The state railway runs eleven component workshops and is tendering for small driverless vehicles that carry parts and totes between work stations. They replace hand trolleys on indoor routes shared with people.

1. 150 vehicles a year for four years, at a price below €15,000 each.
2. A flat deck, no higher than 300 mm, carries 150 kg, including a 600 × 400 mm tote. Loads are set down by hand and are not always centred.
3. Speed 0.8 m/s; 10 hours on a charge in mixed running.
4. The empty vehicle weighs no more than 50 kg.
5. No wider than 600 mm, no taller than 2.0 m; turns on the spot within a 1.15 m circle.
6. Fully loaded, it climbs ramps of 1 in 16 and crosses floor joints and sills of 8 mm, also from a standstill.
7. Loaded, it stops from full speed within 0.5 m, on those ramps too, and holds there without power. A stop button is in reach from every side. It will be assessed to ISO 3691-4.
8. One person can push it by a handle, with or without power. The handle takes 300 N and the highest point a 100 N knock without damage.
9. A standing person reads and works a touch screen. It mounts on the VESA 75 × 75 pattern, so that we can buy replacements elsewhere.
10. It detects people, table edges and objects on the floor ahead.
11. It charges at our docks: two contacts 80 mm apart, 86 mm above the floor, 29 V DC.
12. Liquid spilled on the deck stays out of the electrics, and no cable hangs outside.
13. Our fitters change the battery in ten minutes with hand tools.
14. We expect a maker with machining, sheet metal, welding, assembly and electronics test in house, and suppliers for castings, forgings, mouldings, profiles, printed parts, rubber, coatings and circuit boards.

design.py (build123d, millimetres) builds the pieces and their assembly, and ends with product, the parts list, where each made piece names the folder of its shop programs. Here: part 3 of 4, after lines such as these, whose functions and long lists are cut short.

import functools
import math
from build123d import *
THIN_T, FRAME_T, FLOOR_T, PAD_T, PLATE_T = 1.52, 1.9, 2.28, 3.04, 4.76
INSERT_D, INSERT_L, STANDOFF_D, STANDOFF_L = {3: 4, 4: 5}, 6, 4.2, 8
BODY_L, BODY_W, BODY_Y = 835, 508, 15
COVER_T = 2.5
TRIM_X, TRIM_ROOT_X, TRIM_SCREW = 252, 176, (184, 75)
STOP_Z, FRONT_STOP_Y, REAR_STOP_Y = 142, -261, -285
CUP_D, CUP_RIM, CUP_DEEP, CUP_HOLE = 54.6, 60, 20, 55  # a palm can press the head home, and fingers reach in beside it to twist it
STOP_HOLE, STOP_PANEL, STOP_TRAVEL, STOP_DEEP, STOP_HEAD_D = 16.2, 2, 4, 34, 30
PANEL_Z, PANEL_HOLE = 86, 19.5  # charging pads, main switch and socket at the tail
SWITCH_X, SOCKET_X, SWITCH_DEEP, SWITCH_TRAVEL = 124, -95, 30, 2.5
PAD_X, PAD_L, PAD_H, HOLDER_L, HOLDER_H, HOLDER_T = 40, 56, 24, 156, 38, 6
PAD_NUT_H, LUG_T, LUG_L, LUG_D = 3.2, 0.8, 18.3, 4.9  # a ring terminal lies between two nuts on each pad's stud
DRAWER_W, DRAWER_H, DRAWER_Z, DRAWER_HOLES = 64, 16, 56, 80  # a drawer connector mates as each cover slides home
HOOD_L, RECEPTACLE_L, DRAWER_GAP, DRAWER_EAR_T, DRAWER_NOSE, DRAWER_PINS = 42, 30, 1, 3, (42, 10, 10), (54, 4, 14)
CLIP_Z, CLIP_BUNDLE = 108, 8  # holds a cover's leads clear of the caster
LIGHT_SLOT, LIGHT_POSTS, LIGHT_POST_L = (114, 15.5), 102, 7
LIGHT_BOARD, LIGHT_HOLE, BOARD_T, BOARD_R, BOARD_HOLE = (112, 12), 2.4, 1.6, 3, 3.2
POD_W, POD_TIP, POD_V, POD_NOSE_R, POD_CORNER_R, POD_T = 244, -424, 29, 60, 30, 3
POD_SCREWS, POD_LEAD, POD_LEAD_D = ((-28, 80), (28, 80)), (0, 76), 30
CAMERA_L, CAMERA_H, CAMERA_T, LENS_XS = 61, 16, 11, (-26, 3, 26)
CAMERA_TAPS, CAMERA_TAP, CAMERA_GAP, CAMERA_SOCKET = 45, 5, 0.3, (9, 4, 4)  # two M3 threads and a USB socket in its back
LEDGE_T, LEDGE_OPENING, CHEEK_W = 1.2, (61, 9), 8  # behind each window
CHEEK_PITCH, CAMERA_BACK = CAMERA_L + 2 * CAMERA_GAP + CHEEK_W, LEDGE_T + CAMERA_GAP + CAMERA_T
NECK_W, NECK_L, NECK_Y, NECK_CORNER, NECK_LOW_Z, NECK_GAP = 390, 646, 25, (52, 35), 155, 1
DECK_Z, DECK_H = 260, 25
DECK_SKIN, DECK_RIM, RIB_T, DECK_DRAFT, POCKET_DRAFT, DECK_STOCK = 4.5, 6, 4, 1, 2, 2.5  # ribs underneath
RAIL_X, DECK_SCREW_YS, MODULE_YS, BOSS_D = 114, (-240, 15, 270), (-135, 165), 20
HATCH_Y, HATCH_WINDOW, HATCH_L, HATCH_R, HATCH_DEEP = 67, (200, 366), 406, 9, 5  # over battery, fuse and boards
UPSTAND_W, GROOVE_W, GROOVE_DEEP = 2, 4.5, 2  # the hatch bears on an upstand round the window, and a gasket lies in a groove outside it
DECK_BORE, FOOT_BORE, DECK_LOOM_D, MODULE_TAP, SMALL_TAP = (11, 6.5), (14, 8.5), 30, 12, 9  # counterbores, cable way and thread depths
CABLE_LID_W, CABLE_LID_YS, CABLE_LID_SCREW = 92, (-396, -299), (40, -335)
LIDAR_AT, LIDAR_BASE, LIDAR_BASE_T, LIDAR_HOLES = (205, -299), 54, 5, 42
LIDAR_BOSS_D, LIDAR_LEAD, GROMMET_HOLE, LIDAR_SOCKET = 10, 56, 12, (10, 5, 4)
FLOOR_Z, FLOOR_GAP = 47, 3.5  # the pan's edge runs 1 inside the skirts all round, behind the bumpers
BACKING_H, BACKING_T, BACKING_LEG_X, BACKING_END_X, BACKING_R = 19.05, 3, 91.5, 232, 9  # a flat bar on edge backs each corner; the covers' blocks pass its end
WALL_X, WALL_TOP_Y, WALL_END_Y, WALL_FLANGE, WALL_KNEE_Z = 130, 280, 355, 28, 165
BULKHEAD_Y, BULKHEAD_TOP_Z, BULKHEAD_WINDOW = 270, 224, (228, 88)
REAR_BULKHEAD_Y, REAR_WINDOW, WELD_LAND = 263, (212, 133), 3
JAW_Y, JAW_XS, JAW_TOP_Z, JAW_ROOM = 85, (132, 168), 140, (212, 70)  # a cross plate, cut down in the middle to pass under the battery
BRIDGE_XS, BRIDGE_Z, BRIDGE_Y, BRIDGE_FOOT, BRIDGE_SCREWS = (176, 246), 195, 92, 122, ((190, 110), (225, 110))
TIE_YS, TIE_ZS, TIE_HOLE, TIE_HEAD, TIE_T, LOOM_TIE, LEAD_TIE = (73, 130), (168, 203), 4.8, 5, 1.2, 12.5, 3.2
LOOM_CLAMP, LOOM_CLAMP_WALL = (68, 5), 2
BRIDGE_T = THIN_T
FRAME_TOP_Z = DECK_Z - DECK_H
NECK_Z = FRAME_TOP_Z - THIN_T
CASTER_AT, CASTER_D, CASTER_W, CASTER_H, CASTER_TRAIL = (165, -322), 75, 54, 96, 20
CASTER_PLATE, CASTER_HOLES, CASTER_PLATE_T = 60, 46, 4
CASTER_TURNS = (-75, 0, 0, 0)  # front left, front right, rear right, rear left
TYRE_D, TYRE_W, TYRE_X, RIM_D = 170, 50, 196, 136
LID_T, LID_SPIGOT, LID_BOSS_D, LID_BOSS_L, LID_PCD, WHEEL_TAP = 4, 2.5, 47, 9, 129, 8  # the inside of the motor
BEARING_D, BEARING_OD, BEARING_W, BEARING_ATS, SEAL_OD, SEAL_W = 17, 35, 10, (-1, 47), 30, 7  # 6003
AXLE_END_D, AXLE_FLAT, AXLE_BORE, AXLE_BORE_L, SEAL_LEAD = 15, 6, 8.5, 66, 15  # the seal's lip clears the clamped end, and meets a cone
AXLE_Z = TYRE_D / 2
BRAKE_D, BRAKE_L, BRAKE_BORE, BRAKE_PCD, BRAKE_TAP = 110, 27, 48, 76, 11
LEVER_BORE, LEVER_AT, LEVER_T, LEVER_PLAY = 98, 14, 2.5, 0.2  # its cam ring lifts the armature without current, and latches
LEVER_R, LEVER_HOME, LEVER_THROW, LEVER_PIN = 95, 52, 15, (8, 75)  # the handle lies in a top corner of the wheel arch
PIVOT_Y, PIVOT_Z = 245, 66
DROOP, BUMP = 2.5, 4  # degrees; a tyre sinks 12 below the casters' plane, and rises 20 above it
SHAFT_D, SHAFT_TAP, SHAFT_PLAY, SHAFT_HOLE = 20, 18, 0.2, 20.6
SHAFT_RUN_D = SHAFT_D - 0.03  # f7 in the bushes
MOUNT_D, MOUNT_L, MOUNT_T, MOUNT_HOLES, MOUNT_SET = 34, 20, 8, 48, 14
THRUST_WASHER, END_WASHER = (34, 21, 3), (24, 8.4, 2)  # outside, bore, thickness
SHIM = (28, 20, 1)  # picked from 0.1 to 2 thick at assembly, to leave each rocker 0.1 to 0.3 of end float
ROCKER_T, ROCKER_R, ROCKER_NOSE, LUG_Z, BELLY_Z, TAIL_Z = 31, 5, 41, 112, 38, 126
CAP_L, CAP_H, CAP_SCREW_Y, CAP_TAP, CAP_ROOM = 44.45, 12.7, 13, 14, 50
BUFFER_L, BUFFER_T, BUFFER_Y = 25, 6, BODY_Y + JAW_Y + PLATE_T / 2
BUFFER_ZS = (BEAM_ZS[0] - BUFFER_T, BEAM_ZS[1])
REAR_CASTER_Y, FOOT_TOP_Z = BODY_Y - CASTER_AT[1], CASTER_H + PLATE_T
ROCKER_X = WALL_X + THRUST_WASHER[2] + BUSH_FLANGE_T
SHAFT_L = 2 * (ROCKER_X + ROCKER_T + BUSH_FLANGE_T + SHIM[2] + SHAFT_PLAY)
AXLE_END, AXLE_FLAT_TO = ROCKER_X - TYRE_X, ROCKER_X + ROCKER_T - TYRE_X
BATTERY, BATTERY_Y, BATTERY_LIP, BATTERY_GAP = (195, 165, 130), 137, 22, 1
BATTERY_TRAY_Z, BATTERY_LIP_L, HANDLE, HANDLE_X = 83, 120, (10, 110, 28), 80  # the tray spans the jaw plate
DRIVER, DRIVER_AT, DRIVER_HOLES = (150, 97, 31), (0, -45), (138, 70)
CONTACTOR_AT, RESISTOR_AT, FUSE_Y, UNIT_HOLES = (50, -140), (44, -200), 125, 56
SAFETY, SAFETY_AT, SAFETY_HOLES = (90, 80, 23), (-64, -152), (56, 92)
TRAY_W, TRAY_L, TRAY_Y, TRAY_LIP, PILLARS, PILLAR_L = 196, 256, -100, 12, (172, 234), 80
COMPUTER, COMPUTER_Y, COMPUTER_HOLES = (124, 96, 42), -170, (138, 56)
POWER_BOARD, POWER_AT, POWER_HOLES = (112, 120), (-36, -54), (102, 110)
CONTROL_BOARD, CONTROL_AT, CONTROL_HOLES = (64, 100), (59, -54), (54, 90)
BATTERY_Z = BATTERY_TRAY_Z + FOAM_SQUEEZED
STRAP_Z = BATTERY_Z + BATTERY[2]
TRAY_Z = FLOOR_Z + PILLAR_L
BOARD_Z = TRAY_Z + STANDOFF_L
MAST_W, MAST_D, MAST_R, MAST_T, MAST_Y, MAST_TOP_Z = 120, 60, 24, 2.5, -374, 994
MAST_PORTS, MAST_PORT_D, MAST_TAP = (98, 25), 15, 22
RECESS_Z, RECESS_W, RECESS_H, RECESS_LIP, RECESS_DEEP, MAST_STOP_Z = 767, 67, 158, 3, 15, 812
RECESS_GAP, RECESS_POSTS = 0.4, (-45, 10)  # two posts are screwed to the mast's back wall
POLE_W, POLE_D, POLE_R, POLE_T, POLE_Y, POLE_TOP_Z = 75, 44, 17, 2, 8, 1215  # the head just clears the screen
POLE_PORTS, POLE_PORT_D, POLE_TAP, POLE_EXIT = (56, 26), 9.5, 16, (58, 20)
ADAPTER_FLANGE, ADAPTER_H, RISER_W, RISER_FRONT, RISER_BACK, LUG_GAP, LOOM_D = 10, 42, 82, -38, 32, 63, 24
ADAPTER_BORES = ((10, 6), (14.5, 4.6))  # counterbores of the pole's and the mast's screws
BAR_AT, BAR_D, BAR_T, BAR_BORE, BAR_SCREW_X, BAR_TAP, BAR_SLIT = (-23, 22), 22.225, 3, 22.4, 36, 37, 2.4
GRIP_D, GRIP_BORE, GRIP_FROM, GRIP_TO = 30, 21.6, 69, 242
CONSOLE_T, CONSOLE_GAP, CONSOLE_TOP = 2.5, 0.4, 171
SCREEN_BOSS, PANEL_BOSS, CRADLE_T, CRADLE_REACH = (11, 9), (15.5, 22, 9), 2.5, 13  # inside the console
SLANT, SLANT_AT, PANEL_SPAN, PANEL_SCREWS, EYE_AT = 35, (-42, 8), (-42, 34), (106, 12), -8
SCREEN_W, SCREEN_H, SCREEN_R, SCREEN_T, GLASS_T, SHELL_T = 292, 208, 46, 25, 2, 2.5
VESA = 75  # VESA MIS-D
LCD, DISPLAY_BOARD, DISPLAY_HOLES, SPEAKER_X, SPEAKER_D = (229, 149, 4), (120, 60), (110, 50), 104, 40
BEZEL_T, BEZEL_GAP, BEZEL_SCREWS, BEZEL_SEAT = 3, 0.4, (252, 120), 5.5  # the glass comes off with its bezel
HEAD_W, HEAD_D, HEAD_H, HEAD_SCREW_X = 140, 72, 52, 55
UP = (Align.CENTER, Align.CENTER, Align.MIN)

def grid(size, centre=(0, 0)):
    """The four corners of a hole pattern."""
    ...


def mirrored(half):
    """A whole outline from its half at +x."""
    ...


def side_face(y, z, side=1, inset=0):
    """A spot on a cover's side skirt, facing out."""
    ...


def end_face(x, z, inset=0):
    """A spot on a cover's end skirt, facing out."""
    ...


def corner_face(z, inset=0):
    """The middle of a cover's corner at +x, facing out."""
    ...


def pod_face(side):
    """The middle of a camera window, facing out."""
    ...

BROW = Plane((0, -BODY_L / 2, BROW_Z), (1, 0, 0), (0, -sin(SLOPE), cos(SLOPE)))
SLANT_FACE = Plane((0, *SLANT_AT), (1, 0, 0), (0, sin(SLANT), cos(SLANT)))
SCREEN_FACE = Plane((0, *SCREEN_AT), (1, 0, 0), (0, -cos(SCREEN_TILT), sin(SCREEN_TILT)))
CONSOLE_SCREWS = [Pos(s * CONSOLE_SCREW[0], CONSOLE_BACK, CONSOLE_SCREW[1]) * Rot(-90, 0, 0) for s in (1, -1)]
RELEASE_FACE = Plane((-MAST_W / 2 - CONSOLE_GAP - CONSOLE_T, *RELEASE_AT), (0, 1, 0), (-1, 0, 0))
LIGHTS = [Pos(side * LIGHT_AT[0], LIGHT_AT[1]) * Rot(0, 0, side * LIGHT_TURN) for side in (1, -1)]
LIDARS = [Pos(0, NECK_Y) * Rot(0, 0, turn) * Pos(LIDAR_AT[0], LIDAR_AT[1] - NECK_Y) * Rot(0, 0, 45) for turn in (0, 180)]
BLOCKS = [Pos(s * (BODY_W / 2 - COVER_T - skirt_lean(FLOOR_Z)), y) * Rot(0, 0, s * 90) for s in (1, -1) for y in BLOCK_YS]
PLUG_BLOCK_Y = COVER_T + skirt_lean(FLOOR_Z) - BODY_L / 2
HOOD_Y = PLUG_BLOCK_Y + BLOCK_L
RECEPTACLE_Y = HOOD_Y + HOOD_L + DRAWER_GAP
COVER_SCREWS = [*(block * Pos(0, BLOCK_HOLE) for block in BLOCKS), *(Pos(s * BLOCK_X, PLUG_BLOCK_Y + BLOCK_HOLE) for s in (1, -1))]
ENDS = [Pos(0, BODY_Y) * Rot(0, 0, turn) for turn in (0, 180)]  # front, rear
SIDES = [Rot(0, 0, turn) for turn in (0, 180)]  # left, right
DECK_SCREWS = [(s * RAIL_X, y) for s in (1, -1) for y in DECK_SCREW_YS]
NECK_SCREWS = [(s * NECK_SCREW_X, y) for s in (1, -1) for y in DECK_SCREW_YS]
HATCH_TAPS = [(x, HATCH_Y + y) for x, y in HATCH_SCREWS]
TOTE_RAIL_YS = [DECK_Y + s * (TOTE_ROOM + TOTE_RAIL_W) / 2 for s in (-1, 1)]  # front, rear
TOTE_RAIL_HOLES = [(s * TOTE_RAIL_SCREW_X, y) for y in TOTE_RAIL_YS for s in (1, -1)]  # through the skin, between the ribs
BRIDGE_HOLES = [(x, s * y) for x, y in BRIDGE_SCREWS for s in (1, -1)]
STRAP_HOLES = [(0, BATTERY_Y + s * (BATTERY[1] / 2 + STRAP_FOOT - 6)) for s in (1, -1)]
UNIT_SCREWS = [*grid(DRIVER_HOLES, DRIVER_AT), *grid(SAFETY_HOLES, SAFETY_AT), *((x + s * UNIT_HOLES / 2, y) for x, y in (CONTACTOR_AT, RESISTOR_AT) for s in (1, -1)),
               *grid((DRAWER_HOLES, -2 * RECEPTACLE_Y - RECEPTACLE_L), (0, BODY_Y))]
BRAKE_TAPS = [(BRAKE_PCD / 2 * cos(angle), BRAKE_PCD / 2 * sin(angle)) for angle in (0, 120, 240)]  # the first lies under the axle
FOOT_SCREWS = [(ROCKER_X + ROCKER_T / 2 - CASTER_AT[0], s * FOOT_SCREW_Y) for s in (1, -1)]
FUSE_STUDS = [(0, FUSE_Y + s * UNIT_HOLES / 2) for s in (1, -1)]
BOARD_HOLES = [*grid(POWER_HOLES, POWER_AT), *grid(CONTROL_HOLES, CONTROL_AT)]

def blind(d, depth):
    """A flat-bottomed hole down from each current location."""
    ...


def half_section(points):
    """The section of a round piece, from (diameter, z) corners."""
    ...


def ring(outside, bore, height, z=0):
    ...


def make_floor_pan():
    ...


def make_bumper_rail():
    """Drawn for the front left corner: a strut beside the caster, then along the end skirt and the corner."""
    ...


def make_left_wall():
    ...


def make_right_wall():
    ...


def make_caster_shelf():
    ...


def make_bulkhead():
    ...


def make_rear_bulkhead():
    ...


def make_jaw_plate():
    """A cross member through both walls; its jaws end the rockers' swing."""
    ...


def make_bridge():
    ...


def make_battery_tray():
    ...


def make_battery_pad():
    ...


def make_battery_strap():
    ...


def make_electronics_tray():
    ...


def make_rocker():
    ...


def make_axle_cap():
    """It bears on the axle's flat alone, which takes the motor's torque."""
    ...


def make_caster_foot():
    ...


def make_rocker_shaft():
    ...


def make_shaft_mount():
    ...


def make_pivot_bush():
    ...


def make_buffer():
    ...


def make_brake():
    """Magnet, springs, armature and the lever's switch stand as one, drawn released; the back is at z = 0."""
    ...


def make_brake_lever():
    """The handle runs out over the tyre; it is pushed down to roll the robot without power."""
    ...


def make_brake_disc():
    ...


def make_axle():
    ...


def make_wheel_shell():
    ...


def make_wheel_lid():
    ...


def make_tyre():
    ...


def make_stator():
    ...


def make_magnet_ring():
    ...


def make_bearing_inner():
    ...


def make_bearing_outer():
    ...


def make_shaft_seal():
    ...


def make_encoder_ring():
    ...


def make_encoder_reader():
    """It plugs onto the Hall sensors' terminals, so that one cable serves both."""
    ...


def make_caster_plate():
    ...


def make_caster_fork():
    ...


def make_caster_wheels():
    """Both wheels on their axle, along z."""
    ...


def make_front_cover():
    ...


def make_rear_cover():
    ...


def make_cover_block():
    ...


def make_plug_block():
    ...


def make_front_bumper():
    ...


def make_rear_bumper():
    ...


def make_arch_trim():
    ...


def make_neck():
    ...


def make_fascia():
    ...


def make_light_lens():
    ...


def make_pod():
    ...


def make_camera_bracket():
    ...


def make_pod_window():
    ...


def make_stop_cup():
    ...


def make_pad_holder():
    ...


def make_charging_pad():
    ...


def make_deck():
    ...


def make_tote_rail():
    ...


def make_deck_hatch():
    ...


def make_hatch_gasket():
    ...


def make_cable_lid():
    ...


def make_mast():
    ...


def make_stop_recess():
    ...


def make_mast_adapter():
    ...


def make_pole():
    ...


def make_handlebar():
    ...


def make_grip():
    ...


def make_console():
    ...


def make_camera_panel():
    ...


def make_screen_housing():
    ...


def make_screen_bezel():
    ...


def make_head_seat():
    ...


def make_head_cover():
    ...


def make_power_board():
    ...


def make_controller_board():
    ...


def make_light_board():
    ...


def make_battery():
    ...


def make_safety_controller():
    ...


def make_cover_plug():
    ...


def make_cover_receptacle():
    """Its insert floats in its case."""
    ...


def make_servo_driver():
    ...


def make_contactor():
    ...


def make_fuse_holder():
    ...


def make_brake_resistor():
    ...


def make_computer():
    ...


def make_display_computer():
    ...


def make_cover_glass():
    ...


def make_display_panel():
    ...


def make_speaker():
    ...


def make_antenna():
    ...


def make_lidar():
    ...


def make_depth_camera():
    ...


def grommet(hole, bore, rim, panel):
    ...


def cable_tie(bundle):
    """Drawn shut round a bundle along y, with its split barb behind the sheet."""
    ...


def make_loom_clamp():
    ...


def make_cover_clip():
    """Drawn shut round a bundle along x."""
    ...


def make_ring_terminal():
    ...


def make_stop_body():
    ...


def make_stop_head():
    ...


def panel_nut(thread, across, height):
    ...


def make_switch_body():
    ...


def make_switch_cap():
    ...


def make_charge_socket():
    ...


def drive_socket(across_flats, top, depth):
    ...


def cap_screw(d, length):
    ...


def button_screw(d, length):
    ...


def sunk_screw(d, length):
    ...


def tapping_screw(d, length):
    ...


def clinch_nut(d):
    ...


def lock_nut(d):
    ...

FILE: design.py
def set_screw(d, length):
    with BuildPart() as screw:
        revolve(half_section([(0, -length), (d - 2, -length), (d, 1 - length), (d, 0), (0, 0)]), Axis.Z)
        drive_socket(d / 2, 0, length / 3)
    return screw.part


def insert(d):
    return ring(INSERT_D[d], d, INSERT_L, -INSERT_L)


def make_pillar():
    with BuildPart() as pillar:
        with BuildSketch():
            RegularPolygon(4, 6, major_radius=False)
        extrude(amount=PILLAR_L)
        with Locations(Rot(180, 0, 0), Pos(0, 0, PILLAR_L)):
            blind(5, 12)
    return pillar.part


def clinch_stud(d, length):
    with BuildPart() as stud:
        Cylinder(d / 2, length, align=UP)
    return stud.part


# Places
FLIP = Rot(180, 0, 0)
FRONT, REAR = ENDS
RAILS = [end * Pos(0, 0, FLOOR_Z + BACKING_H / 2) * Rot(0, turn, 0) for end in ENDS for turn in (0, 180)]
HUBS = [side * Pos(TYRE_X, 0, AXLE_Z) * Rot(0, 90, 0) for side in SIDES]
BRAKES = [hub * Pos(0, 0, AXLE_FLAT_TO) for hub in HUBS]
ROCKERS = [Plane.YZ.offset(x).location for x in (ROCKER_X, -ROCKER_X - ROCKER_T)]
ROCKER_MIDDLES = [Pos(s * (ROCKER_X + ROCKER_T / 2), 0) for s in (1, -1)]
PIVOTS = [Plane((0, PIVOT_Y, PIVOT_Z), (0, s, 0), (s, 0, 0)).location for s in (1, -1)]  # z points outboard
MOUNTS = [pivot * Pos(0, 0, WALL_X - FRAME_T) * Rot(0, 180, 0) for pivot in PIVOTS]
FEET = [Pos(0, REAR_CASTER_Y, CASTER_H) * side * Pos(CASTER_AT[0], 0) for side in SIDES]
CASTERS = [Pos((end * Pos(s * CASTER_AT[0], CASTER_AT[1])).position) * Pos(0, 0, CASTER_H) for end in ENDS for s in (1, -1)]
FORKS = [caster * Rot(0, 0, turn) for caster, turn in zip(CASTERS, CASTER_TURNS)]
CASTER_AXLES = [fork * Pos(0, CASTER_TRAIL, CASTER_D / 2 - CASTER_H) * Rot(0, 90, 0) for fork in FORKS]
NOSE = FRONT * BROW.location
CUPS = [end * side_face(y, STOP_Z).location for end, y in zip(ENDS, (FRONT_STOP_Y, REAR_STOP_Y))]
RECESS = Pos(0, MAST_Y - MAST_D / 2, RECESS_Z) * Rot(90, 0, 0)
STOPS = [*(cup * Pos(0, 0, -CUP_DEEP) for cup in CUPS), RECESS * Pos(0, MAST_STOP_Z - RECESS_Z, -RECESS_DEEP)]
TAIL_FITTINGS = [REAR * end_face(x, PANEL_Z).location for x in (SWITCH_X, SOCKET_X)]
HOLDER = REAR * end_face(0, PANEL_Z).location
PADS = [HOLDER * Pos(s * PAD_X, 0) for s in (1, -1)]
EYES = [FRONT * pod_face(s).location * Pos(0, 0, -POD_T) for s in (1, -1)]
HOODS = [end * Pos(0, HOOD_Y, DRAWER_Z) for end in ENDS]
RECEPTACLES = [end * Pos(0, RECEPTACLE_Y, FLOOR_Z) for end in ENDS]
CLIPS = [end * corner_face(CLIP_Z, COVER_T).location * FLIP for end in ENDS]
MAST_TOP = Pos(0, MAST_Y, MAST_TOP_Z)
BAR = MAST_TOP * Pos(0, *BAR_AT) * Rot(0, 90, 0)
RELEASE = MAST_TOP * RELEASE_FACE.location
PANEL = MAST_TOP * SLANT_FACE.location
SCREEN = MAST_TOP * SCREEN_FACE.location
CAMERAS = [*(eye * FLIP * Pos(0, 0, LEDGE_T + CAMERA_GAP) for eye in EYES), PANEL * Pos(0, EYE_AT, CONSOLE_T + CAMERA_GAP)]
HEAD = Pos(0, MAST_Y + POLE_Y, POLE_TOP_Z)

SCANNERS = [*(Pos(0, 0, DECK_Z - DECK_H) * lidar * FLIP for lidar in LIDARS), HEAD * Pos(0, 0, HEAD_H)]
ANTENNAS = [HEAD * Rot(0, 0, turn) * Pos(0, HEAD_D / 2 - SHELL_T, HEAD_H / 2) * Rot(90, 0, 0) for turn in (0, 180)]
BATTERY_PLACE = Pos(0, BATTERY_Y, BATTERY_Z)
DRIVER_PLACE, CONTACTOR_PLACE, RESISTOR_PLACE, SAFETY_PLACE = (Pos(*at, FLOOR_Z) for at in (DRIVER_AT, CONTACTOR_AT, RESISTOR_AT, SAFETY_AT))
FUSE_PLACE = Pos(0, FUSE_Y, STRAP_Z + FRAME_T) * Rot(0, 0, 90)
COMPUTER_PLACE = Pos(0, COMPUTER_Y, TRAY_Z + FRAME_T)
LUGS = [pad * Pos(0, 0, -COVER_T - PAD_NUT_H) * Rot(0, 180, 0) for pad in PADS]
LOOM_TIES, LEAD_TIES = ([Plane((FRAME_T - WALL_X, BODY_Y + y, z), (0, 0, 1), (1, 0, 0)).location for y in TIE_YS] for z in TIE_ZS)
LOOM_Y, LOOM_Z = DECK_SCREW_YS[0], FRAME_TOP_Z - LOOM_CLAMP_WALL - LOOM_CLAMP[1] / 2
POLE_EXIT_Z = MAST_TOP_Z + ADAPTER_H + POLE_EXIT[0]
UNDER_FLOOR = FLOOR_Z - FLOOR_T

if __name__ == "__main__":
    def spread(piece, places):
        return [place * piece for place in places]

    def level(spots, z, turn=Location()):
        return [Pos(x, y, z) * turn for x, y in spots]

    def both_sides(spots):
        return [tuple((side * Pos(p)).position)[:2] for side in SIDES for p in spots]

    bridge_holes = both_sides(BRIDGE_HOLES)
    trim_holes = both_sides([(TRIM_SCREW[0], s * TRIM_SCREW[1]) for s in (1, -1)])
    cover_screws = [end * screw for end in ENDS for screw in COVER_SCREWS]
    pillars = grid(PILLARS, (0, TRAY_Y))
    computer_holes = grid(COMPUTER_HOLES, (0, COMPUTER_Y))
    bearings = [hub * Pos(0, 0, z) for hub in HUBS for z in BEARING_ATS]
    lights = [NOSE * light for light in LIGHTS]
    lidar_holes = grid((LIDAR_HOLES, LIDAR_HOLES))
    caster_holes = [caster * Pos(p) for caster in CASTERS for p in grid((CASTER_HOLES, CASTER_HOLES))]
    head_holes = [(s * HEAD_SCREW_X, 0) for s in (1, -1)]
    camera_taps = mirrored([(CAMERA_TAPS / 2, 0)])
    mount_holes = mirrored([(MOUNT_HOLES / 2, 0)])

    assembly = Compound(children=[
        Pos(0, 0, UNDER_FLOOR) * make_floor_pan(),  # Floor pan-1
        *spread(make_bumper_rail(), RAILS),  # Bumper rail
        REAR * Pos(0, -JAW_Y) * Rot(90, 0, 0) * make_jaw_plate(),  # Jaw plate-1
        FRONT * Pos(0, 0, CASTER_H) * make_caster_shelf(),  # Caster shelf-1
        FRONT * make_left_wall(),  # Left wall-1
        FRONT * make_right_wall(),  # Right wall-1
        FRONT * Pos(0, -BULKHEAD_Y) * Rot(90, 0, 0) * make_bulkhead(),  # Bulkhead-1
        REAR * Pos(0, -REAR_BULKHEAD_Y) * Rot(90, 0, 0) * make_rear_bulkhead(),  # Rear bulkhead-1
        Pos(0, BATTERY_Y, BATTERY_TRAY_Z - FRAME_T) * make_battery_tray(),  # Battery tray-1
        *spread(clinch_nut(5), [*level(bridge_holes, UNDER_FLOOR, FLIP), *level(STRAP_HOLES, BATTERY_TRAY_Z - FRAME_T, FLIP)]),  # Floor nut
        *spread(clinch_nut(4), level(UNIT_SCREWS, UNDER_FLOOR, FLIP)),  # Unit nut
        *spread(clinch_nut(6), level(DECK_SCREWS, FRAME_TOP_Z - FRAME_T, FLIP)),  # Deck nut
        *spread(make_caster_plate(), CASTERS),  # Caster plate
        *spread(make_caster_fork(), FORKS),  # Caster fork
        *spread(make_caster_wheels(), CASTER_AXLES),  # Caster wheels
        *spread(clinch_stud(6, 18), [hole * Pos(0, 0, PLATE_T) * FLIP for hole in caster_holes]),  # Caster stud
        *spread(lock_nut(6), [hole * Pos(0, 0, -CASTER_PLATE_T) * FLIP for hole in caster_holes]),  # Caster nut
        *spread(make_axle(), HUBS),  # Axle
        *spread(make_stator(), HUBS),  # Stator
        *spread(make_encoder_reader(), HUBS),  # Encoder reader
        *spread(make_bearing_inner(), bearings),  # Bearing inner ring
        *spread(make_bearing_outer(), bearings),  # Bearing outer ring
        *spread(make_wheel_shell(), HUBS),  # Wheel shell
        *spread(make_magnet_ring(), HUBS),  # Magnet ring
        *spread(make_tyre(), HUBS),  # Tyre
        *spread(make_wheel_lid(), HUBS),  # Wheel lid
        *spread(make_encoder_ring(), HUBS),  # Encoder ring
        *spread(make_shaft_seal(), [hub * Pos(0, 0, -LID_BOSS_L) for hub in HUBS]),  # Shaft seal
        *spread(cap_screw(3, 10), [hub * spot * FLIP for hub in HUBS for spot in PolarLocations(LID_PCD / 2, 6)]),  # Wheel screw
        *spread(make_brake(), BRAKES),  # Brake
        *spread(make_brake_disc(), BRAKES),  # Brake disc
        *spread(make_brake_lever(), BRAKES),  # Brake lever
        *spread(button_screw(5, 40), [brake * spot for brake in BRAKES for spot in level(BRAKE_TAPS, -ROCKER_T, FLIP)]),  # Brake screw
        *spread(make_rocker(), ROCKERS),  # Rocker
        *spread(make_axle_cap(), [middle * Pos(0, 0, AXLE_Z + AXLE_FLAT) for middle in ROCKER_MIDDLES]),  # Axle cap
        *spread(cap_screw(6, 30), [middle * Pos(0, s * CAP_SCREW_Y, AXLE_Z + AXLE_FLAT + CAP_H) for middle in ROCKER_MIDDLES for s in (1, -1)]),  # Clamp screw
        *spread(make_pivot_bush(), [pivot * seat for pivot in PIVOTS for seat in (Pos(0, 0, ROCKER_X) * FLIP, Pos(0, 0, ROCKER_X + ROCKER_T))]),  # Pivot bush
        *spread(make_buffer(), [middle * Pos(0, BUFFER_Y, z) for middle in ROCKER_MIDDLES for z in BUFFER_ZS]),  # Buffer
        *spread(make_caster_foot(), FEET),  # Caster foot
        *spread(button_screw(6, 16), [foot * spot for foot in FEET for spot in level(FOOT_SCREWS, 0, FLIP)]),  # Foot screw
        *spread(make_shaft_mount(), MOUNTS),  # Shaft mount
        *spread(button_screw(6, 10), [pivot * spot for pivot in PIVOTS for spot in level(mount_holes, WALL_X)]),  # Mount screw
        PIVOTS[0] * Pos(0, 0, -SHAFT_L / 2) * make_rocker_shaft(),  # Rocker shaft-1
        *spread(set_screw(6, 6), [mount * Pos(0, SHAFT_RUN_D / 2 + 6, MOUNT_SET) * Rot(-90, 0, 0) for mount in MOUNTS]),  # Set screw
        *spread(ring(*THRUST_WASHER), [pivot * Pos(0, 0, WALL_X) for pivot in PIVOTS]),  # Thrust washer
        *spread(ring(*SHIM), [pivot * Pos(0, 0, SHAFT_L / 2 - SHAFT_PLAY - SHIM[2]) for pivot in PIVOTS]),  # Shim
        *spread(ring(*END_WASHER), [pivot * Pos(0, 0, SHAFT_L / 2) for pivot in PIVOTS]),  # End washer
        *spread(button_screw(8, 16), [pivot * Pos(0, 0, SHAFT_L / 2 + END_WASHER[2]) for pivot in PIVOTS]),  # End screw
        *spread(make_bridge(), [side * Pos(0, 0, FLOOR_Z) for side in SIDES]),  # Bridge
        *spread(cap_screw(5, 8), [*level(bridge_holes, FLOOR_Z + BRIDGE_T), *level(STRAP_HOLES, BATTERY_TRAY_Z + FRAME_T)]),  # Floor screw
        *spread(clinch_nut(4), level(trim_holes, BRIDGE_Z - BRIDGE_T, FLIP)),  # Trim nut
        *spread(make_arch_trim(), [side * Pos(0, 0, BRIDGE_Z) for side in SIDES]),  # Arch trim
        *spread(button_screw(4, 8), level(trim_holes, BRIDGE_Z + FRAME_T)),  # Trim screw
        DRIVER_PLACE * make_servo_driver(),  # Servo driver-1
        CONTACTOR_PLACE * make_contactor(),  # Contactor-1
        RESISTOR_PLACE * make_brake_resistor(),  # Brake resistor-1
        SAFETY_PLACE * make_safety_controller(),  # Safety controller-1
        *spread(make_cover_receptacle(), RECEPTACLES),  # Cover receptacle
        *spread(button_screw(4, 8), level(UNIT_SCREWS, FLOOR_Z + 3)),  # Unit screw
        *spread(make_pillar(), level(pillars, FLOOR_Z)),  # Pillar
        *spread(button_screw(5, 10), [*level(pillars, UNDER_FLOOR, FLIP), *level(pillars, TRAY_Z + FRAME_T)]),  # Pillar screw
        Pos(0, TRAY_Y, TRAY_Z) * make_electronics_tray(),  # Electronics tray-1
        *spread(ring(STANDOFF_D, 3, STANDOFF_L), level(BOARD_HOLES, TRAY_Z)),  # Standoff
        *spread(clinch_nut(4), level(computer_holes, TRAY_Z, FLIP)),  # Tray nut
        COMPUTER_PLACE * make_computer(),  # Computer-1
        *spread(button_screw(4, 8), level(computer_holes, TRAY_Z + FRAME_T + 2)),  # Computer screw
        Pos(*POWER_AT, BOARD_Z) * make_power_board(),  # Power board-1
        Pos(*CONTROL_AT, BOARD_Z) * make_controller_board(),  # Controller board-1
        *spread(button_screw(3, 6), level(BOARD_HOLES, BOARD_Z + BOARD_T)),  # Board screw
        Pos(0, BATTERY_Y, BATTERY_TRAY_Z) * make_battery_pad(),  # Battery pad-1
        BATTERY_PLACE * make_battery(),  # Battery-1
        Pos(0, BATTERY_Y, BATTERY_TRAY_Z) * make_battery_strap(),  # Battery strap-1
        *spread(clinch_stud(4, 12), level(FUSE_STUDS, STRAP_Z)),  # Fuse stud
        FUSE_PLACE * make_fuse_holder(),  # Main fuse-1
        *spread(lock_nut(4), level(FUSE_STUDS, STRAP_Z + FRAME_T + 3)),  # Fuse nut
        *spread(cable_tie(LOOM_TIE), LOOM_TIES),  # Loom tie
        *spread(cable_tie(LEAD_TIE), LEAD_TIES),  # Lead tie
        Pos(0, LOOM_Y, LOOM_Z) * Rot(90, 0, 0) * make_loom_clamp(),  # Loom clamp-1
        FRONT * make_front_cover(),  # Front cover-1
        REAR * make_rear_cover(),  # Rear cover-1
        *spread(make_cover_block(), [end * block * Pos(0, 0, FLOOR_Z) for end in ENDS for block in BLOCKS]),  # Cover block
        *spread(make_plug_block(), [end * Pos(0, PLUG_BLOCK_Y, FLOOR_Z) for end in ENDS]),  # Plug block
        *spread(insert(4), [screw * Pos(0, 0, FLOOR_Z) * FLIP for screw in cover_screws]),  # Cover insert
        *spread(button_screw(4, 10), [screw * Pos(0, 0, UNDER_FLOOR) * FLIP for screw in cover_screws]),  # Cover screw
        *spread(make_cover_plug(), HOODS),  # Cover plug
        *spread(tapping_screw(2.9, 13), [hood * Pos(s * DRAWER_HOLES / 2, DRAWER_EAR_T) * Rot(-90, 0, 0) for hood in HOODS for s in (1, -1)]),  # Plug screw
        *spread(make_cover_clip(), CLIPS),  # Cover clip
        FRONT * make_front_bumper(),  # Front bumper-1
        REAR * make_rear_bumper(),  # Rear bumper-1
        NOSE * make_fascia(),  # Fascia-1
        *spread(make_light_lens(), lights),  # Light lens
        *spread(make_light_board(), [light * Pos(0, 0, -LIGHT_POST_L - BOARD_T) for light in lights]),  # Light board
        *spread(tapping_screw(2.2, 6.5), [light * Pos(s * LIGHT_POSTS / 2, 0, -LIGHT_POST_L - BOARD_T) * FLIP for light in lights for s in (1, -1)]),  # Light screw
        FRONT * make_pod(),  # Pod-1
        *spread(make_pod_window(), EYES),  # Pod window
        *spread(tapping_screw(2.9, 13), [NOSE * spot for spot in level(POD_SCREWS, -COVER_T, FLIP)]),  # Pod screw
        *spread(make_depth_camera(), CAMERAS),  # Depth camera
        *spread(make_camera_bracket(), [camera * Pos(0, 0, CAMERA_T) for camera in CAMERAS[:2]]),  # Camera bracket
        *spread(button_screw(3, 6), [camera * spot for camera, t in zip(CAMERAS, (THIN_T, THIN_T, CRADLE_T)) for spot in level(camera_taps, CAMERA_T + t)]),  # Camera screw
        *spread(tapping_screw(2.2, 9.5), [camera * Pos(s * CHEEK_PITCH / 2, 0, CAMERA_T + THIN_T) for camera in CAMERAS[:2] for s in (1, -1)]),  # Bracket screw
        *spread(make_stop_cup(), CUPS),  # Stop cup
        *spread(make_stop_body(), STOPS),  # Stop button
        *spread(make_stop_head(), STOPS),  # Stop head
        *spread(panel_nut(16, 19, 4), [stop * Pos(0, 0, -STOP_PANEL) * FLIP for stop in STOPS]),  # Stop nut
        TAIL_FITTINGS[0] * make_switch_body(),  # Main switch-1
        TAIL_FITTINGS[0] * make_switch_cap(),  # Main switch cap-1
        TAIL_FITTINGS[1] * make_charge_socket(),  # Charge socket-1
        RELEASE * make_switch_body(),  # Release button-1
        RELEASE * make_switch_cap(),  # Release button cap-1
        *spread(panel_nut(19, 22, 3), [*(fitting * Pos(0, 0, -COVER_T) * FLIP for fitting in TAIL_FITTINGS), RELEASE * Pos(0, 0, -CONSOLE_T) * FLIP]),  # Panel nut
        HOLDER * make_pad_holder(),  # Pad holder-1
        *spread(make_charging_pad(), [pad * Pos(0, 0, HOLDER_T - 2) for pad in PADS]),  # Charging pad
        *spread(clinch_stud(4, 20), [pad * Pos(0, 0, HOLDER_T - 2 + PAD_T) * FLIP for pad in PADS]),  # Pad stud
        *spread(panel_nut(4, 7, PAD_NUT_H), [pad * Pos(0, 0, -COVER_T) * FLIP for pad in PADS]),  # Pad nut
        *spread(make_ring_terminal(), LUGS),  # Ring terminal
        *spread(lock_nut(4), [lug * Pos(0, 0, LUG_T) for lug in LUGS]),  # Terminal nut
        Pos(0, NECK_Y, NECK_Z) * make_neck(),  # Neck-1
        *spread(button_screw(3, 8), level(NECK_SCREWS, NECK_Z, FLIP)),  # Neck screw
        *spread(grommet(GROMMET_HOLE, 8, 14, THIN_T), [lidar * Pos(0, LIDAR_LEAD, NECK_Z) for lidar in LIDARS]),  # Grommet
        Pos(0, 0, DECK_Z - DECK_H) * make_deck(),  # Deck-1
        *spread(cap_screw(6, 25), level(DECK_SCREWS, DECK_Z - DECK_BORE[1])),  # Deck screw
        *spread(make_tote_rail(), level([(0, y) for y in TOTE_RAIL_YS], DECK_Z)),  # Tote rail
        *spread(button_screw(4, 10), level(TOTE_RAIL_HOLES, DECK_Z - DECK_SKIN, FLIP)),  # Rail screw
        Pos(0, HATCH_Y, DECK_Z - HATCH_DEEP - GROOVE_DEEP) * make_hatch_gasket(),  # Hatch gasket-1
        Pos(0, HATCH_Y, DECK_Z - HATCH_DEEP) * make_deck_hatch(),  # Deck hatch-1
        *spread(sunk_screw(4, 12), level(HATCH_TAPS, DECK_Z - HATCH_DEEP + PLATE_T)),  # Hatch screw
        *spread(make_lidar(), SCANNERS),  # Lidar
        *spread(button_screw(3, 10), [lidar * spot for lidar in SCANNERS for spot in level(lidar_holes, LIDAR_BASE_T)]),  # Lidar screw
        Pos(0, 0, NECK_Z) * make_cable_lid(),  # Cable lid-1
        *spread(button_screw(3, 8), level(mirrored([CABLE_LID_SCREW]), NECK_Z, FLIP)),  # Lid screw
        Pos(0, MAST_Y, DECK_Z) * make_mast(),  # Mast-1
        *spread(cap_screw(8, 35), level(grid(MAST_PORTS, (0, MAST_Y)), DECK_Z - DECK_H + FOOT_BORE[1], FLIP)),  # Mast screw
        RECESS * make_stop_recess(),  # Stop recess-1
        *spread(insert(3), [RECESS * Pos(0, y, MAST_T - MAST_D) * FLIP for y in RECESS_POSTS]),  # Recess insert
        *spread(sunk_screw(3, 8), [RECESS * Pos(0, y, -MAST_D) * FLIP for y in RECESS_POSTS]),  # Recess screw
        MAST_TOP * make_mast_adapter(),  # Mast adapter-1
        *spread(button_screw(8, 25), [MAST_TOP * spot for spot in level(grid(MAST_PORTS), ADAPTER_FLANGE - ADAPTER_BORES[1][1])]),  # Adapter screw
        MAST_TOP * Pos(0, POLE_Y, ADAPTER_H) * make_pole(),  # Pole-1
        Pos(0, MAST_Y + POLE_Y - POLE_D / 2, POLE_EXIT_Z) * Rot(-90, 0, 0) * grommet(POLE_EXIT[1], 15, 25, POLE_T),  # Pole grommet-1
        *spread(cap_screw(5, 50), [MAST_TOP * spot for spot in level(grid(POLE_PORTS, (0, POLE_Y)), ADAPTER_BORES[0][1], FLIP)]),  # Pole screw
        MAST_TOP * make_console(),  # Console-1
        *spread(button_screw(4, 10), [MAST_TOP * spot for spot in CONSOLE_SCREWS]),  # Console screw
        *spread(insert(4), [SCREEN * spot for spot in level(grid((VESA, VESA)), 0)]),  # Screen insert
        BAR * make_handlebar(),  # Handlebar-1
        *spread(button_screw(5, 35), [MAST_TOP * Pos(s * BAR_SCREW_X, RISER_FRONT, BAR_AT[1]) * Rot(90, 0, 0) for s in (1, -1)]),  # Bar screw
        *spread(make_grip(), [BAR * turn * Pos(0, 0, GRIP_FROM) for turn in (Location(), FLIP)]),  # Grip
        PANEL * make_camera_panel(),  # Camera panel-1
        *spread(tapping_screw(2.2, 9.5), [PANEL * spot for spot in level(grid(PANEL_SCREWS, (0, EYE_AT)), 0, FLIP)]),  # Panel screw
        SCREEN * make_screen_housing(),  # Screen housing-1
        *spread(button_screw(4, 10), [SCREEN * spot for spot in level(grid((VESA, VESA)), SHELL_T)]),  # Screen screw
        SCREEN * Pos(0, 0, SHELL_T + 6) * make_display_computer(),  # Display computer-1
        *spread(tapping_screw(2.2, 6.5), [SCREEN * spot for spot in level(grid(DISPLAY_HOLES), SHELL_T + 6 + BOARD_T)]),  # Display screw
        SCREEN * Pos(SPEAKER_X, 0, SHELL_T) * make_speaker(),  # Speaker-1
        SCREEN * make_screen_bezel(),  # Screen bezel-1
        *spread(tapping_screw(2.9, 9.5), [SCREEN * spot for spot in level(grid(BEZEL_SCREWS), BEZEL_SEAT - SHELL_T, FLIP)]),  # Bezel screw
        SCREEN * Pos(0, 0, SCREEN_T) * make_cover_glass(),  # Cover glass-1
        SCREEN * Pos(0, 0, SCREEN_T) * make_display_panel(),  # Display panel-1
        HEAD * make_head_seat(),  # Head seat-1
        *spread(button_screw(5, 16), [HEAD * spot for spot in level(grid(POLE_PORTS), PLATE_T)]),  # Seat screw
        HEAD * make_head_cover(),  # Head cover-1
        *spread(insert(3), [HEAD * spot for spot in level(lidar_holes, HEAD_H)]),  # Insert M3
        *spread(insert(4), [HEAD * spot for spot in level(head_holes, PLATE_T, FLIP)]),  # Insert M4
        *spread(button_screw(4, 10), [HEAD * spot for spot in level(head_holes, 0, FLIP)]),  # Head screw
        *spread(make_antenna(), ANTENNAS),  # Antenna
    ])

    def made(material, finish, *names):
        return {name: {"folder": name.lower().replace(" ", "_"), "material": material, "finish": finish} for name in names}

    def unit(name, material, finish, grams, **more):
        return {"bought": name, "material": material, "finish": finish, "grams": grams, **more}

    def thread(male, d, pitch, start, end, x=0, y=0):
        return {"male": male, "d": d, "pitch": pitch, "from": [x, y, start], "to": [x, y, end]}

    GREY, DARK, BLACK, SILVER, YELLOW = "#555553 paint", "#303032 paint", "#1a1a1c paint", "#c9cacc paint", "#d9b45c paint"
    CASTER = "twin-wheel swivel caster for guided vehicles, 75 x 54, crowned polyurethane treads, ball bearings, plate 60 x 60, 100 kg"
    STOP = "emergency stop switch for a 16.2 hole, flat 30 mm cap, latching, turn to release, 2 NC, 3 A"
    SWITCHES = {"Main switch": "stainless push switch M19, push on push off, 36 V 5 A", "Release button": "stainless push switch M19, spring return, 36 V 5 A"}
    MOTOR = "frameless outer-rotor hub motor 122 x 30, 27 slots, 30 magnets, 3 Hall sensors, 24 V, 8.5 N m at 7 A, 25 N m peak"
    BRAKE = "flat spring-applied brake 110 x 27, 18 N m, square hub 38, with latching release lever and microswitch, power saver and varistor, 24 V 6 W holding"
    DRAWER = "of a blind-mate drawer connector, 6 contacts of 15 A, 16 signal contacts and 2 shielded pairs"
    DISPLAY = "touch display 10.1 inch with bonded cover glass, 12 V 4 W"
    STANDARD = {
        "CLINCH M4": ("Unit nut", "Trim nut", "Tray nut"), "CLINCH M5": ("Floor nut",), "CLINCH M6": ("Deck nut",),
        "STANDOFF M3x8": ("Standoff",), "STUD M4x12": ("Fuse stud",), "STUD M4x20": ("Pad stud",), "STUD M6x18": ("Caster stud",),
        "ISO4032 M4": ("Pad nut",), "ISO10511 M4": ("Fuse nut", "Terminal nut"), "ISO7040 M6": ("Caster nut",),
        "INSERT M3x6": ("Insert M3", "Recess insert"), "INSERT M4x6": ("Insert M4", "Cover insert", "Screen insert"), "ISO10642 M3x8": ("Recess screw",), "ISO10642 M4x12": ("Hatch screw",),
        "BEARING 6003": ("Bearing inner ring", "Bearing outer ring"), "ISO4026 M6x6": ("Set screw",),
        "ISO4762 M3x10": ("Wheel screw",), "ISO4762 M5x8": ("Floor screw",), "ISO4762 M5x50": ("Pole screw",), "ISO4762 M6x25": ("Deck screw",),
        "ISO4762 M6x30": ("Clamp screw",), "ISO4762 M8x35": ("Mast screw",),
        "ISO7380 M3x6": ("Board screw", "Camera screw"), "ISO7380 M3x8": ("Lid screw", "Neck screw"), "ISO7380 M3x10": ("Lidar screw",),
        "ISO7380 M4x8": ("Trim screw", "Unit screw", "Computer screw"), "ISO7380 M4x10": ("Console screw", "Screen screw", "Head screw", "Cover screw", "Rail screw"),
        "ISO7380 M5x10": ("Pillar screw",), "ISO7380 M5x16": ("Seat screw",), "ISO7380 M5x35": ("Bar screw",), "ISO7380 M5x40": ("Brake screw",),
        "ISO7380 M6x10": ("Mount screw",), "ISO7380 M6x16": ("Foot screw",), "ISO7380 M8x16": ("End screw",), "ISO7380 M8x25": ("Adapter screw",),
        "TAPPING 2.2x6.5": ("Light screw", "Display screw"), "TAPPING 2.2x9.5": ("Panel screw", "Bracket screw"), "TAPPING 2.9x9.5": ("Bezel screw",),
        "TAPPING 2.9x13": ("Pod screw", "Plug screw")}
    pieces = {
        **made("mild steel S235", BLACK, "Floor pan", "Left wall", "Right wall", "Caster shelf", "Caster foot", "Bulkhead", "Rear bulkhead", "Jaw plate", "Bumper rail",
               "Battery tray", "Bridge", "Battery strap"),
        **made("aluminium 5052-H32", "aluminium", "Electronics tray", "Camera bracket"),
        **made("aluminium 5052-H32", YELLOW, "Arch trim"),
        **made("aluminium 5052-H32", GREY, "Neck"),
        **made("aluminium 5052-H32", DARK, "Deck hatch", "Cable lid", "Head seat"),
        **made("aluminium 6061-T6", "anodised aluminium", "Rocker", "Axle cap", "Mast adapter", "Handlebar", "Tote rail"),
        **made("aluminium 6061-T6", "#3a3a3c paint", "Wheel shell", "Wheel lid"),
        **made("aluminium 6063-T6", DARK, "Mast", "Pole"),
        **made("aluminium A356", DARK, "Deck"),
        **made("alloy steel 42CrMo4", "steel", "Axle", "Rocker shaft"),
        **made("brass C260", "nickel", "Charging pad"),
        **made("ABS", GREY, "Front cover", "Rear cover"),
        **made("ABS", "grey plastic", "Cover block", "Plug block"),
        **made("acrylic", "#0c0c0e plastic", "Fascia", "Pod window"),
        **made("foam", "black foam", "Battery pad", "Hatch gasket"),
        **made("PA12", SILVER, "Console", "Screen housing"),
        **made("PA12", "grey plastic", "Screen bezel"),
        **made("PA12", DARK, "Camera panel", "Head cover", "Pod", "Stop recess", "Pad holder"),
        **made("PA12", YELLOW, "Stop cup"),
        **made("resin", "#bfe4f5 plastic", "Light lens"),
        **made("FR4", "green", "Power board", "Controller board", "Light board"),
        **{name: {"bought": standard} for standard, names in STANDARD.items() for name in names},
        "Caster plate": unit(CASTER, "steel", "zinc steel", 210),

        "Caster fork": unit(CASTER, "steel", "blackened steel", 200),
        "Caster wheels": unit(CASTER, "PA6 with polyurethane tread", "#303032 plastic", 220),
        "Stator": unit(MOTOR, "electrical steel and copper", "copper", 1250),
        "Magnet ring": unit(MOTOR, "steel", "nickel", 460),
        "Encoder ring": unit("magnetic encoder pole ring 56 x 44 x 2.5, 64 poles", "ferrite", "black", 9),
        "Encoder reader": unit("magnetic encoder read head, 4096 counts a turn, 5 V", "PA6", "black plastic", 5),
        "Tyre": unit("solid tyre 170 x 50, bore 136, non-marking rubber 70 Shore A, to bond on", "rubber NR", "#2a2a2b rubber", 470),
        "Shaft seal": unit("rotary shaft seal 17 x 30 x 7, type A, nbr", "rubber", "black rubber", 7.4),
        "Brake": unit(BRAKE, "steel", "blackened steel", 1330, threads=[thread(False, 5, 0.8, 0, BRAKE_TAP, *p) for p in BRAKE_TAPS]),
        "Brake disc": unit(BRAKE, "steel", "blackened steel", 70),
        "Brake lever": unit(BRAKE, "steel", "blackened steel", 72),
        "Pivot bush": unit("flanged sintered bush 20 x 26 x 15, flange 32 x 3", "sintered bronze", "bronze", 26.9),
        "Shaft mount": unit("flanged shaft holder for 20 mm, two M6 threads 48 apart, set screw thread M6", "aluminium", "aluminium", 45, threads=[
            *(thread(False, 6, 1, 0, MOUNT_T, *p) for p in mount_holes), {"male": False, "d": 6, "pitch": 1, "from": [0, MOUNT_D / 2, MOUNT_SET], "to": [0, SHAFT_D / 2, MOUNT_SET]}]),
        "Thrust washer": unit("small washer ISO7092 M20, 34 x 3, zinc steel", "steel", "zinc steel", 13.2),
        "Shim": unit("shim ring 20 x 28 x 1, steel, DIN 988", "steel", "steel", 2.4),
        "End washer": unit("large washer ISO7093 M8, 24 x 2, zinc steel", "steel", "zinc steel", 6.2),
        "Buffer": unit("self-adhesive buffer pad 25 x 25 x 6, polyurethane", "rubber", "#c98a1e rubber", 4.4),
        "Pillar": unit("hexagon standoff M5 x 80, tapped both ends", "brass", "brass", 33, threads=[thread(False, 5, 0.8, 0, 12), thread(False, 5, 0.8, PILLAR_L, PILLAR_L - 12)]),
        "Battery": unit("lithium-ion battery pack 25.2 V 50 Ah, 60 A, with protection board, thermistor, charge gauge on CAN and two handles", "ABS", "#2456a6 plastic", 6500),
        "Servo driver": unit("dual hub servo driver 24 to 48 V, 2 x 15 A, 30 A peak, CAN, logic supply, two-channel safe torque off, brake output", "aluminium", "black anodised aluminium", 430),
        "Contactor": unit("DC contactor 50 A with mirror contact and precharge tap, coil 24 V 2 W with varistor", "PA6", "black plastic", 120),
        "Safety controller": unit("safety controller for guided vehicles, PL d, pulsed stop loops, 8k2 edge inputs, 10 inputs, 4 outputs, CAN, 24 V 3 W", "PA6", "#e3c21c plastic", 180),
        "Cover plug": unit(f"plug {DRAWER}", "PA6", "black plastic", 55),
        "Cover receptacle": unit(f"floating receptacle {DRAWER}", "PA6", "black plastic", 50),
        "Main fuse": unit("fuse holder with 40 A MIDI fuse, 58 V", "PA6", "red plastic", 45),
        "Brake resistor": unit("braking resistor 10 ohm in an aluminium case", "aluminium", "gold anodised aluminium", 50),
        "Computer": unit("fanless navigation computer with Wi-Fi radio, 9 to 36 V 20 W", "aluminium", "black anodised aluminium", 620),
        "Display computer": unit("single-board display computer with audio amplifier, 12 V 3 W", "FR4", "green", 55),
        "Cover glass": unit(DISPLAY, "glass", "#141416 plastic", 290),
        "Display panel": unit(DISPLAY, "steel", "zinc steel", 190),
        "Speaker": unit("flat loudspeaker 40 mm with a film cone, 8 ohm 1 W", "steel", "zinc steel", 11),
        "Antenna": unit("self-adhesive Wi-Fi antenna 46 x 16", "FR4", "black plastic", 2),
        "Lidar": unit("time-of-flight lidar, 25 m, 5 V 1.5 W", "PC", "#38383b plastic", 85),
        "Depth camera": unit("depth camera module 61 x 16 x 11, USB, 5 V 1.5 W", "aluminium", "black plastic", 22,
                             threads=[thread(False, 3, 0.5, CAMERA_T, CAMERA_T - CAMERA_TAP, *p) for p in camera_taps]),
        "Stop button": unit(STOP, "PA6", "black plastic", 10, threads=[thread(True, 16, 1, -0.5, -9.5)]),
        "Stop head": unit(STOP, "PA6", "#c8242c plastic", 6),
        "Stop nut": unit("panel nut M16 x 1", "PA6", "grey plastic", 1.5, threads=[thread(False, 16, 1, 0, 4)]),
        **{name: unit(sold, "stainless steel", "stainless steel", 22, threads=[thread(True, 19, 1, 0, -16)]) for name, sold in SWITCHES.items()},
        **{f"{name} cap": unit(sold, "stainless steel", "stainless steel", 3.6) for name, sold in SWITCHES.items()},
        "Charge socket": unit("keyed panel socket 19 mm, 3 sunk contacts, 15 A", "zinc", "nickel", 25, threads=[thread(True, 19, 1, 0, -16)]),
        "Panel nut": unit("panel nut M19 x 1", "brass", "nickel", 3.5, threads=[thread(False, 19, 1, 0, 3)]),
        "Front bumper": unit("self-adhesive safety edge 14 x 11, 1040 long", "rubber EPDM", "#262626 rubber", 130),
        "Rear bumper": unit("self-adhesive safety edge 14 x 11, 1100 long", "rubber EPDM", "#262626 rubber", 140),
        "Grommet": unit("rubber grommet for a 12 mm hole, 12 x 8, 1.5 mm panel", "rubber", "black rubber", 0.9, flexible=True),
        "Pole grommet": unit("rubber grommet for a 20 mm hole, 20 x 15, 2 mm panel", "rubber", "black rubber", 1.9, flexible=True),
        **{name: unit("releasable push-mount tie 3.6 wide for a 4.8 hole, nylon", "PA6", "white plastic", 0.7) for name in ("Loom tie", "Lead tie")},
        "Loom clamp": unit("self-adhesive flat cable clamp 68 x 5, nylon", "PA6", "white plastic", 5),
        "Cover clip": unit("self-adhesive cable clip 19 x 19 for 8 mm, nylon", "PA6", "white plastic", 0.9),
        "Ring terminal": unit("insulated crimp ring M4 for 1.5 mm2", "copper", "tin", 0.8),
        "Grip": unit("handle grip 30 x 173 for 22.2 tube", "rubber", "#333335 rubber", 65),
    }

    def of(name, first=1, last=None):
        return [f"{name}-{n}" for n in range(first, (last or first) + 1)]

    def nth(name, i, each=1):
        """The copies that belong to the i-th (from 0) of several like modules."""
        return of(name, i * each + 1, (i + 1) * each)

    def xyz(place, *point):
        return list((place * Pos(*point or (0, 0, 0))).position)

    def normal(place, way=1):
        return list(Plane(place).z_dir * way)

    HANDS, CORNERS, BUTTONS = ("left", "right"), ("front left", "front right", "rear right", "rear left"), ("front stop", "rear stop", "mast stop")
    ABOVE, BELOW = [0, 0, 1], [0, 0, -1]

    bodies, joints, stops = {"frame": of("Floor pan")}, [], []
    ON_ROCKER = (3, 2)  # the casters of the left and the right rocker
    for i, (hand, hub) in enumerate(zip(HANDS, HUBS)):
        bodies[f"{hand} rocker"] = [
            *(copy for name, each in (("Rocker", 1), ("Axle cap", 1), ("Clamp screw", 2), ("Pivot bush", 2), ("Buffer", 2), ("Axle", 1), ("Stator", 1), ("Encoder reader", 1),
                                      ("Bearing inner ring", 2), ("Brake", 1), ("Brake screw", 3), ("Caster foot", 1), ("Foot screw", 2)) for copy in nth(name, i, each)),
            *(copy for name, each in (("Caster plate", 1), ("Caster stud", 4), ("Caster nut", 4)) for copy in nth(name, ON_ROCKER[i], each))]
        bodies[f"{hand} wheel"] = [copy for name, each in (("Wheel shell", 1), ("Wheel lid", 1), ("Tyre", 1), ("Magnet ring", 1), ("Encoder ring", 1), ("Brake disc", 1),
                                                          ("Bearing outer ring", 2), ("Shaft seal", 1), ("Wheel screw", 6)) for copy in nth(name, i, each)]
        bodies[f"{hand} lever"] = nth("Brake lever", i)
        joints += [{"name": f"{hand} suspension", "type": "hinge", "on": "frame", "moves": f"{hand} rocker", "at": xyz(ROCKER_MIDDLES[i], 0, PIVOT_Y, PIVOT_Z),
                    "axis": [1, 0, 0], "range": [-BUMP, DROOP]},
                   {"name": f"{hand} drive", "type": "hinge", "on": f"{hand} rocker", "moves": f"{hand} wheel", "at": xyz(hub), "axis": [1, 0, 0]},
                   {"name": f"{hand} hand release", "type": "hinge", "on": f"{hand} rocker", "moves": f"{hand} lever", "at": xyz(BRAKES[i], 0, 0, LEVER_AT + LEVER_T / 2),
                    "axis": normal(hub, -1), "range": [0, LEVER_THROW], "holds_by": [*nth("Brake", i), *nth("Brake lever", i)]}]
        stops += [{"joint": f"{hand} suspension", "at": angle, "between": [buffer, "Jaw plate-1"]} for angle, buffer in zip((DROOP, -BUMP), nth("Buffer", i, 2))]
    for i, (corner, fork, axle) in enumerate(zip(CORNERS, FORKS, CASTER_AXLES)):
        carrier = f"{HANDS[ON_ROCKER.index(i)]} rocker" if i in ON_ROCKER else "frame"
        bodies[f"{corner} fork"], bodies[f"{corner} wheels"] = nth("Caster fork", i), nth("Caster wheels", i)
        joints += [{"name": f"{corner} swivel", "type": "hinge", "on": carrier, "moves": f"{corner} fork", "at": xyz(fork, 0, 0, -14), "axis": ABOVE},
                   {"name": f"{corner} caster", "type": "hinge", "on": f"{corner} fork", "moves": f"{corner} wheels", "at": xyz(axle), "axis": normal(axle)}]
    for i, (button, stop) in enumerate(zip(BUTTONS, STOPS)):
        bodies[f"{button} head"] = nth("Stop head", i)
        joints.append({"name": button, "type": "slide", "on": "frame", "moves": f"{button} head", "at": xyz(stop), "axis": normal(stop, -1), "range": [0, STOP_TRAVEL],
                       "holds_by": [*nth("Stop button", i), *nth("Stop head", i)]})
        stops.append({"joint": button, "at": STOP_TRAVEL, "between": [*nth("Stop button", i), *nth("Stop head", i)]})
    for name, fitting in zip(SWITCHES, (TAIL_FITTINGS[0], RELEASE)):
        bodies[f"{name.lower()} cap"] = of(f"{name} cap")
        joints.append({"name": name.lower(), "type": "slide", "on": "frame", "moves": f"{name.lower()} cap", "at": xyz(fitting), "axis": normal(fitting, -1), "range": [0, SWITCH_TRAVEL]})

    def joined(how, copies, *others):
        """Joins copies in equal shares to the others."""
        return [[copy, others[i * len(others) // len(copies)], how] for i, copy in enumerate(copies)]

    def pair(name):
        return of(name, 1, 2)

    # Screws that go into metal are set with medium thread locker; the hub's lid and the deck's rails are bedded in liquid gasket, and the hub's cables are potted in the axle.
    # None of these is drawn
    # Clinch nuts, studs and standoffs hold by the sheet that flows into a groove under their heads; they stand as pressed
    WALLS = ["Left wall-1", "Right wall-1"]
    joins = [
        *joined("weld", [*of("Bumper rail", 1, 4), "Jaw plate-1", "Caster shelf-1", "Rear bulkhead-1", "Battery tray-1", *WALLS], "Floor pan-1"),
        *joined("weld", of("Bulkhead"), "Caster shelf-1"),
        *(join for wall in WALLS for join in joined("weld", ["Caster shelf-1", "Bulkhead-1", "Rear bulkhead-1", "Jaw plate-1"], wall)),
        *joined("press", [*of("Floor nut", 1, 8), *of("Unit nut", 1, len(UNIT_SCREWS))], "Floor pan-1"),
        *joined("press", of("Floor nut", 9, 10), "Battery tray-1"),
        *joined("press", of("Caster stud", 1, 16), "Caster shelf-1", "Caster shelf-1", "Caster foot-2", "Caster foot-1"),
        *joined("press", pair("Fuse stud"), "Battery strap-1"),
        *joined("snap", [*pair("Loom tie"), *pair("Lead tie")], "Right wall-1"),
        *joined("glue", ["Loom clamp-1", "Hatch gasket-1"], "Deck-1"),
        *joined("press", of("Deck nut", 1, 6), *WALLS),
        *joined("press", of("Trim nut", 1, 4), *pair("Bridge")),
        *joined("press", [*of("Standoff", 1, 8), *of("Tray nut", 1, 4)], "Electronics tray-1"),
        *joined("glue", of("Battery pad"), "Battery tray-1"),
        *joined("press", of("Pivot bush", 1, 4), *pair("Rocker")),
        *joined("glue", of("Buffer", 1, 4), *pair("Rocker")),
        *joined("press", pair("Stator"), *pair("Axle")),
        *joined("glue", pair("Encoder reader"), *pair("Stator")),
        *joined("press", of("Bearing outer ring", 1, 4), "Wheel lid-1", "Wheel shell-1", "Wheel lid-2", "Wheel shell-2"),
        *joined("glue", pair("Magnet ring"), *pair("Wheel shell")),
        *joined("glue", pair("Tyre"), *pair("Wheel shell")),
        *joined("glue", pair("Encoder ring"), *pair("Wheel lid")),
        *joined("press", pair("Shaft seal"), *pair("Wheel lid")),
        *(join for copies in (of("Cover block", 1, 8), pair("Plug block"), pair("Cover clip"), pair("Stop cup"), ["Front bumper-1", "Rear bumper-1"])
          for join in joined("glue", copies, "Front cover-1", "Rear cover-1")),
        *joined("press", of("Cover insert", 1, 12), *(block for i in range(2) for block in [*nth("Cover block", i, 4), *nth("Plug block", i) * 2])),  # melted in
        *joined("glue", [*of("Fascia"), *pair("Light lens")], "Front cover-1"),
        *joined("glue", pair("Pod window"), "Pod-1"),
        *joined("press", pair("Pad stud"), *pair("Charging pad")),
        *joined("press", pair("Recess insert"), "Stop recess-1"),  # melted in
        *joined("press", of("Screen insert", 1, 4), "Console-1"),  # melted in
        *joined("press", [*pair("Insert M4"), *of("Insert M3", 1, 4)], "Head cover-1"),  # melted in
        *joined("press", pair("Grip"), "Handlebar-1"),
        *joined("snap", pair("Grommet"), "Neck-1"),
        *joined("snap", of("Pole grommet"), "Pole-1"),
        *joined("glue", of("Speaker"), "Screen housing-1"),
        *joined("glue", of("Cover glass"), "Screen bezel-1"),
        *joined("glue", pair("Antenna"), "Head cover-1"),
    ]

    # Order of assembly

    def put(copies, way=None, travel=0):
        return {"put": copies, "from": way, "travel": travel} if way else {"put": copies}

    def module(name, way, travel, *steps):
        """Built aside, then put in."""
        return [{"group": name, "steps": list(steps)}, put([f"@{name}"], way, travel)]

    def caster(n):
        return [put([f"Caster {part}-{n + 1}" for part in ("plate", "fork", "wheels")], BELOW, 100),
                *({"put": [nut], "path": [[0, 0, -9.5], [x, y, 0]]} for nut, (x, y) in zip(nth("Caster nut", n, 4), grid((CASTER_HOLES, CASTER_HOLES))))]

    def under_flange(name, i):
        """Down between the walls, out under a wall's flange, and down along it."""
        return {"put": nth(name, i), "path": [[0, 0, 60], normal(PIVOTS[i], -40), [0, 0, 130]]}

    def drive_module(i):
        """The motor is closed in a jig that holds shell and axle in line against the magnets' pull."""
        hand, inboard, outboard = HANDS[i], normal(HUBS[i], -1), normal(HUBS[i])
        inner, outer = ([f"Bearing {ring} ring-{2 * i + n}" for ring in ("inner", "outer")] for n in (1, 2))
        return [put(nth("Thrust washer", i), outboard, 50),
                *module(f"{hand} drive module", outboard, 130,
                        put(nth("Rocker", i)), *(put([bush], way, 20) for bush, way in zip(nth("Pivot bush", i, 2), (inboard, outboard))),
                        *(put([buffer], way, 10) for buffer, way in zip(nth("Buffer", i, 2), (BELOW, ABOVE))),
                        *module(f"{hand} foot", BELOW, 20, put(nth("Caster foot", i)), put(nth("Caster stud", ON_ROCKER[i], 4), ABOVE, 25)),
                        put(nth("Foot screw", i, 2), BELOW, 25),
                        put([*nth("Brake", i), *nth("Brake disc", i), *nth("Brake lever", i)], outboard, 20), put(nth("Brake screw", i, 3), inboard, 50),
                        *module(f"{hand} motor", outboard, 70,
                                put(nth("Wheel shell", i)), put(outer, inboard, 70), put(nth("Magnet ring", i), inboard, 55), put(nth("Tyre", i), inboard, 60),
                                *module(f"{hand} stator", inboard, 70, put(nth("Axle", i)), put(nth("Stator", i), inboard, 110), put(nth("Encoder reader", i), inboard, 30),
                                        *module(f"{hand} lid", inboard, 80, put(nth("Wheel lid", i)), put(inner, outboard, 20), put(nth("Encoder ring", i), outboard, 10),
                                                put(nth("Shaft seal", i), inboard, 15))),
                                put(nth("Wheel screw", i, 6), inboard, 20)),
                        put(nth("Axle cap", i), ABOVE, 40), put(nth("Clamp screw", i, 2), ABOVE, 45)),
                put(nth("Shim", i), outboard, 10), put(nth("End washer", i), outboard, 10), put(nth("End screw", i), outboard, 25), *caster(ON_ROCKER[i])]

    def stop_button(i):
        return [put([*nth("Stop button", i), *nth("Stop head", i)], normal(STOPS[i]), 70), put(nth("Stop nut", i), normal(STOPS[i], -1), 40)]

    def cover_fittings(i, bumper):
        outward, inward = normal(ENDS[i] * Rot(90, 0, 0)), normal(ENDS[i] * Rot(-90, 0, 0))
        return [put([*nth("Cover block", i, 4), *nth("Plug block", i)], BELOW, 30), put(nth("Cover insert", i, 6), BELOW, 15),
                put(nth("Cover plug", i), inward, 20), put(nth("Plug screw", i, 2), inward, 20), put(nth("Cover clip", i), normal(CLIPS[i]), 10),
                put(of(bumper), outward, 350), *module(f"stop cup {i + 1}", normal(CUPS[i]), 70, put(nth("Stop cup", i)), *stop_button(i))]

    def pod_camera(i):
        behind = normal(CAMERAS[i])
        return [put(nth("Pod window", i), normal(EYES[i]), 10),
                {"group": f"{HANDS[i]} camera", "steps": [put(nth("Camera bracket", i)), put(nth("Depth camera", i), normal(CAMERAS[i], -1), 10), put(nth("Camera screw", i, 2), behind, 10)]},
                {"put": [f"@{HANDS[i]} camera"], "path": [list(Vector(behind) * 14), list(Plane(NOSE).z_dir * -50)]}, put(nth("Bracket screw", i, 2), behind, 12)]

    NOSE_OUT, TAIL_OUT, SCREEN_OUT = normal(NOSE), normal(HOLDER), normal(SCREEN)
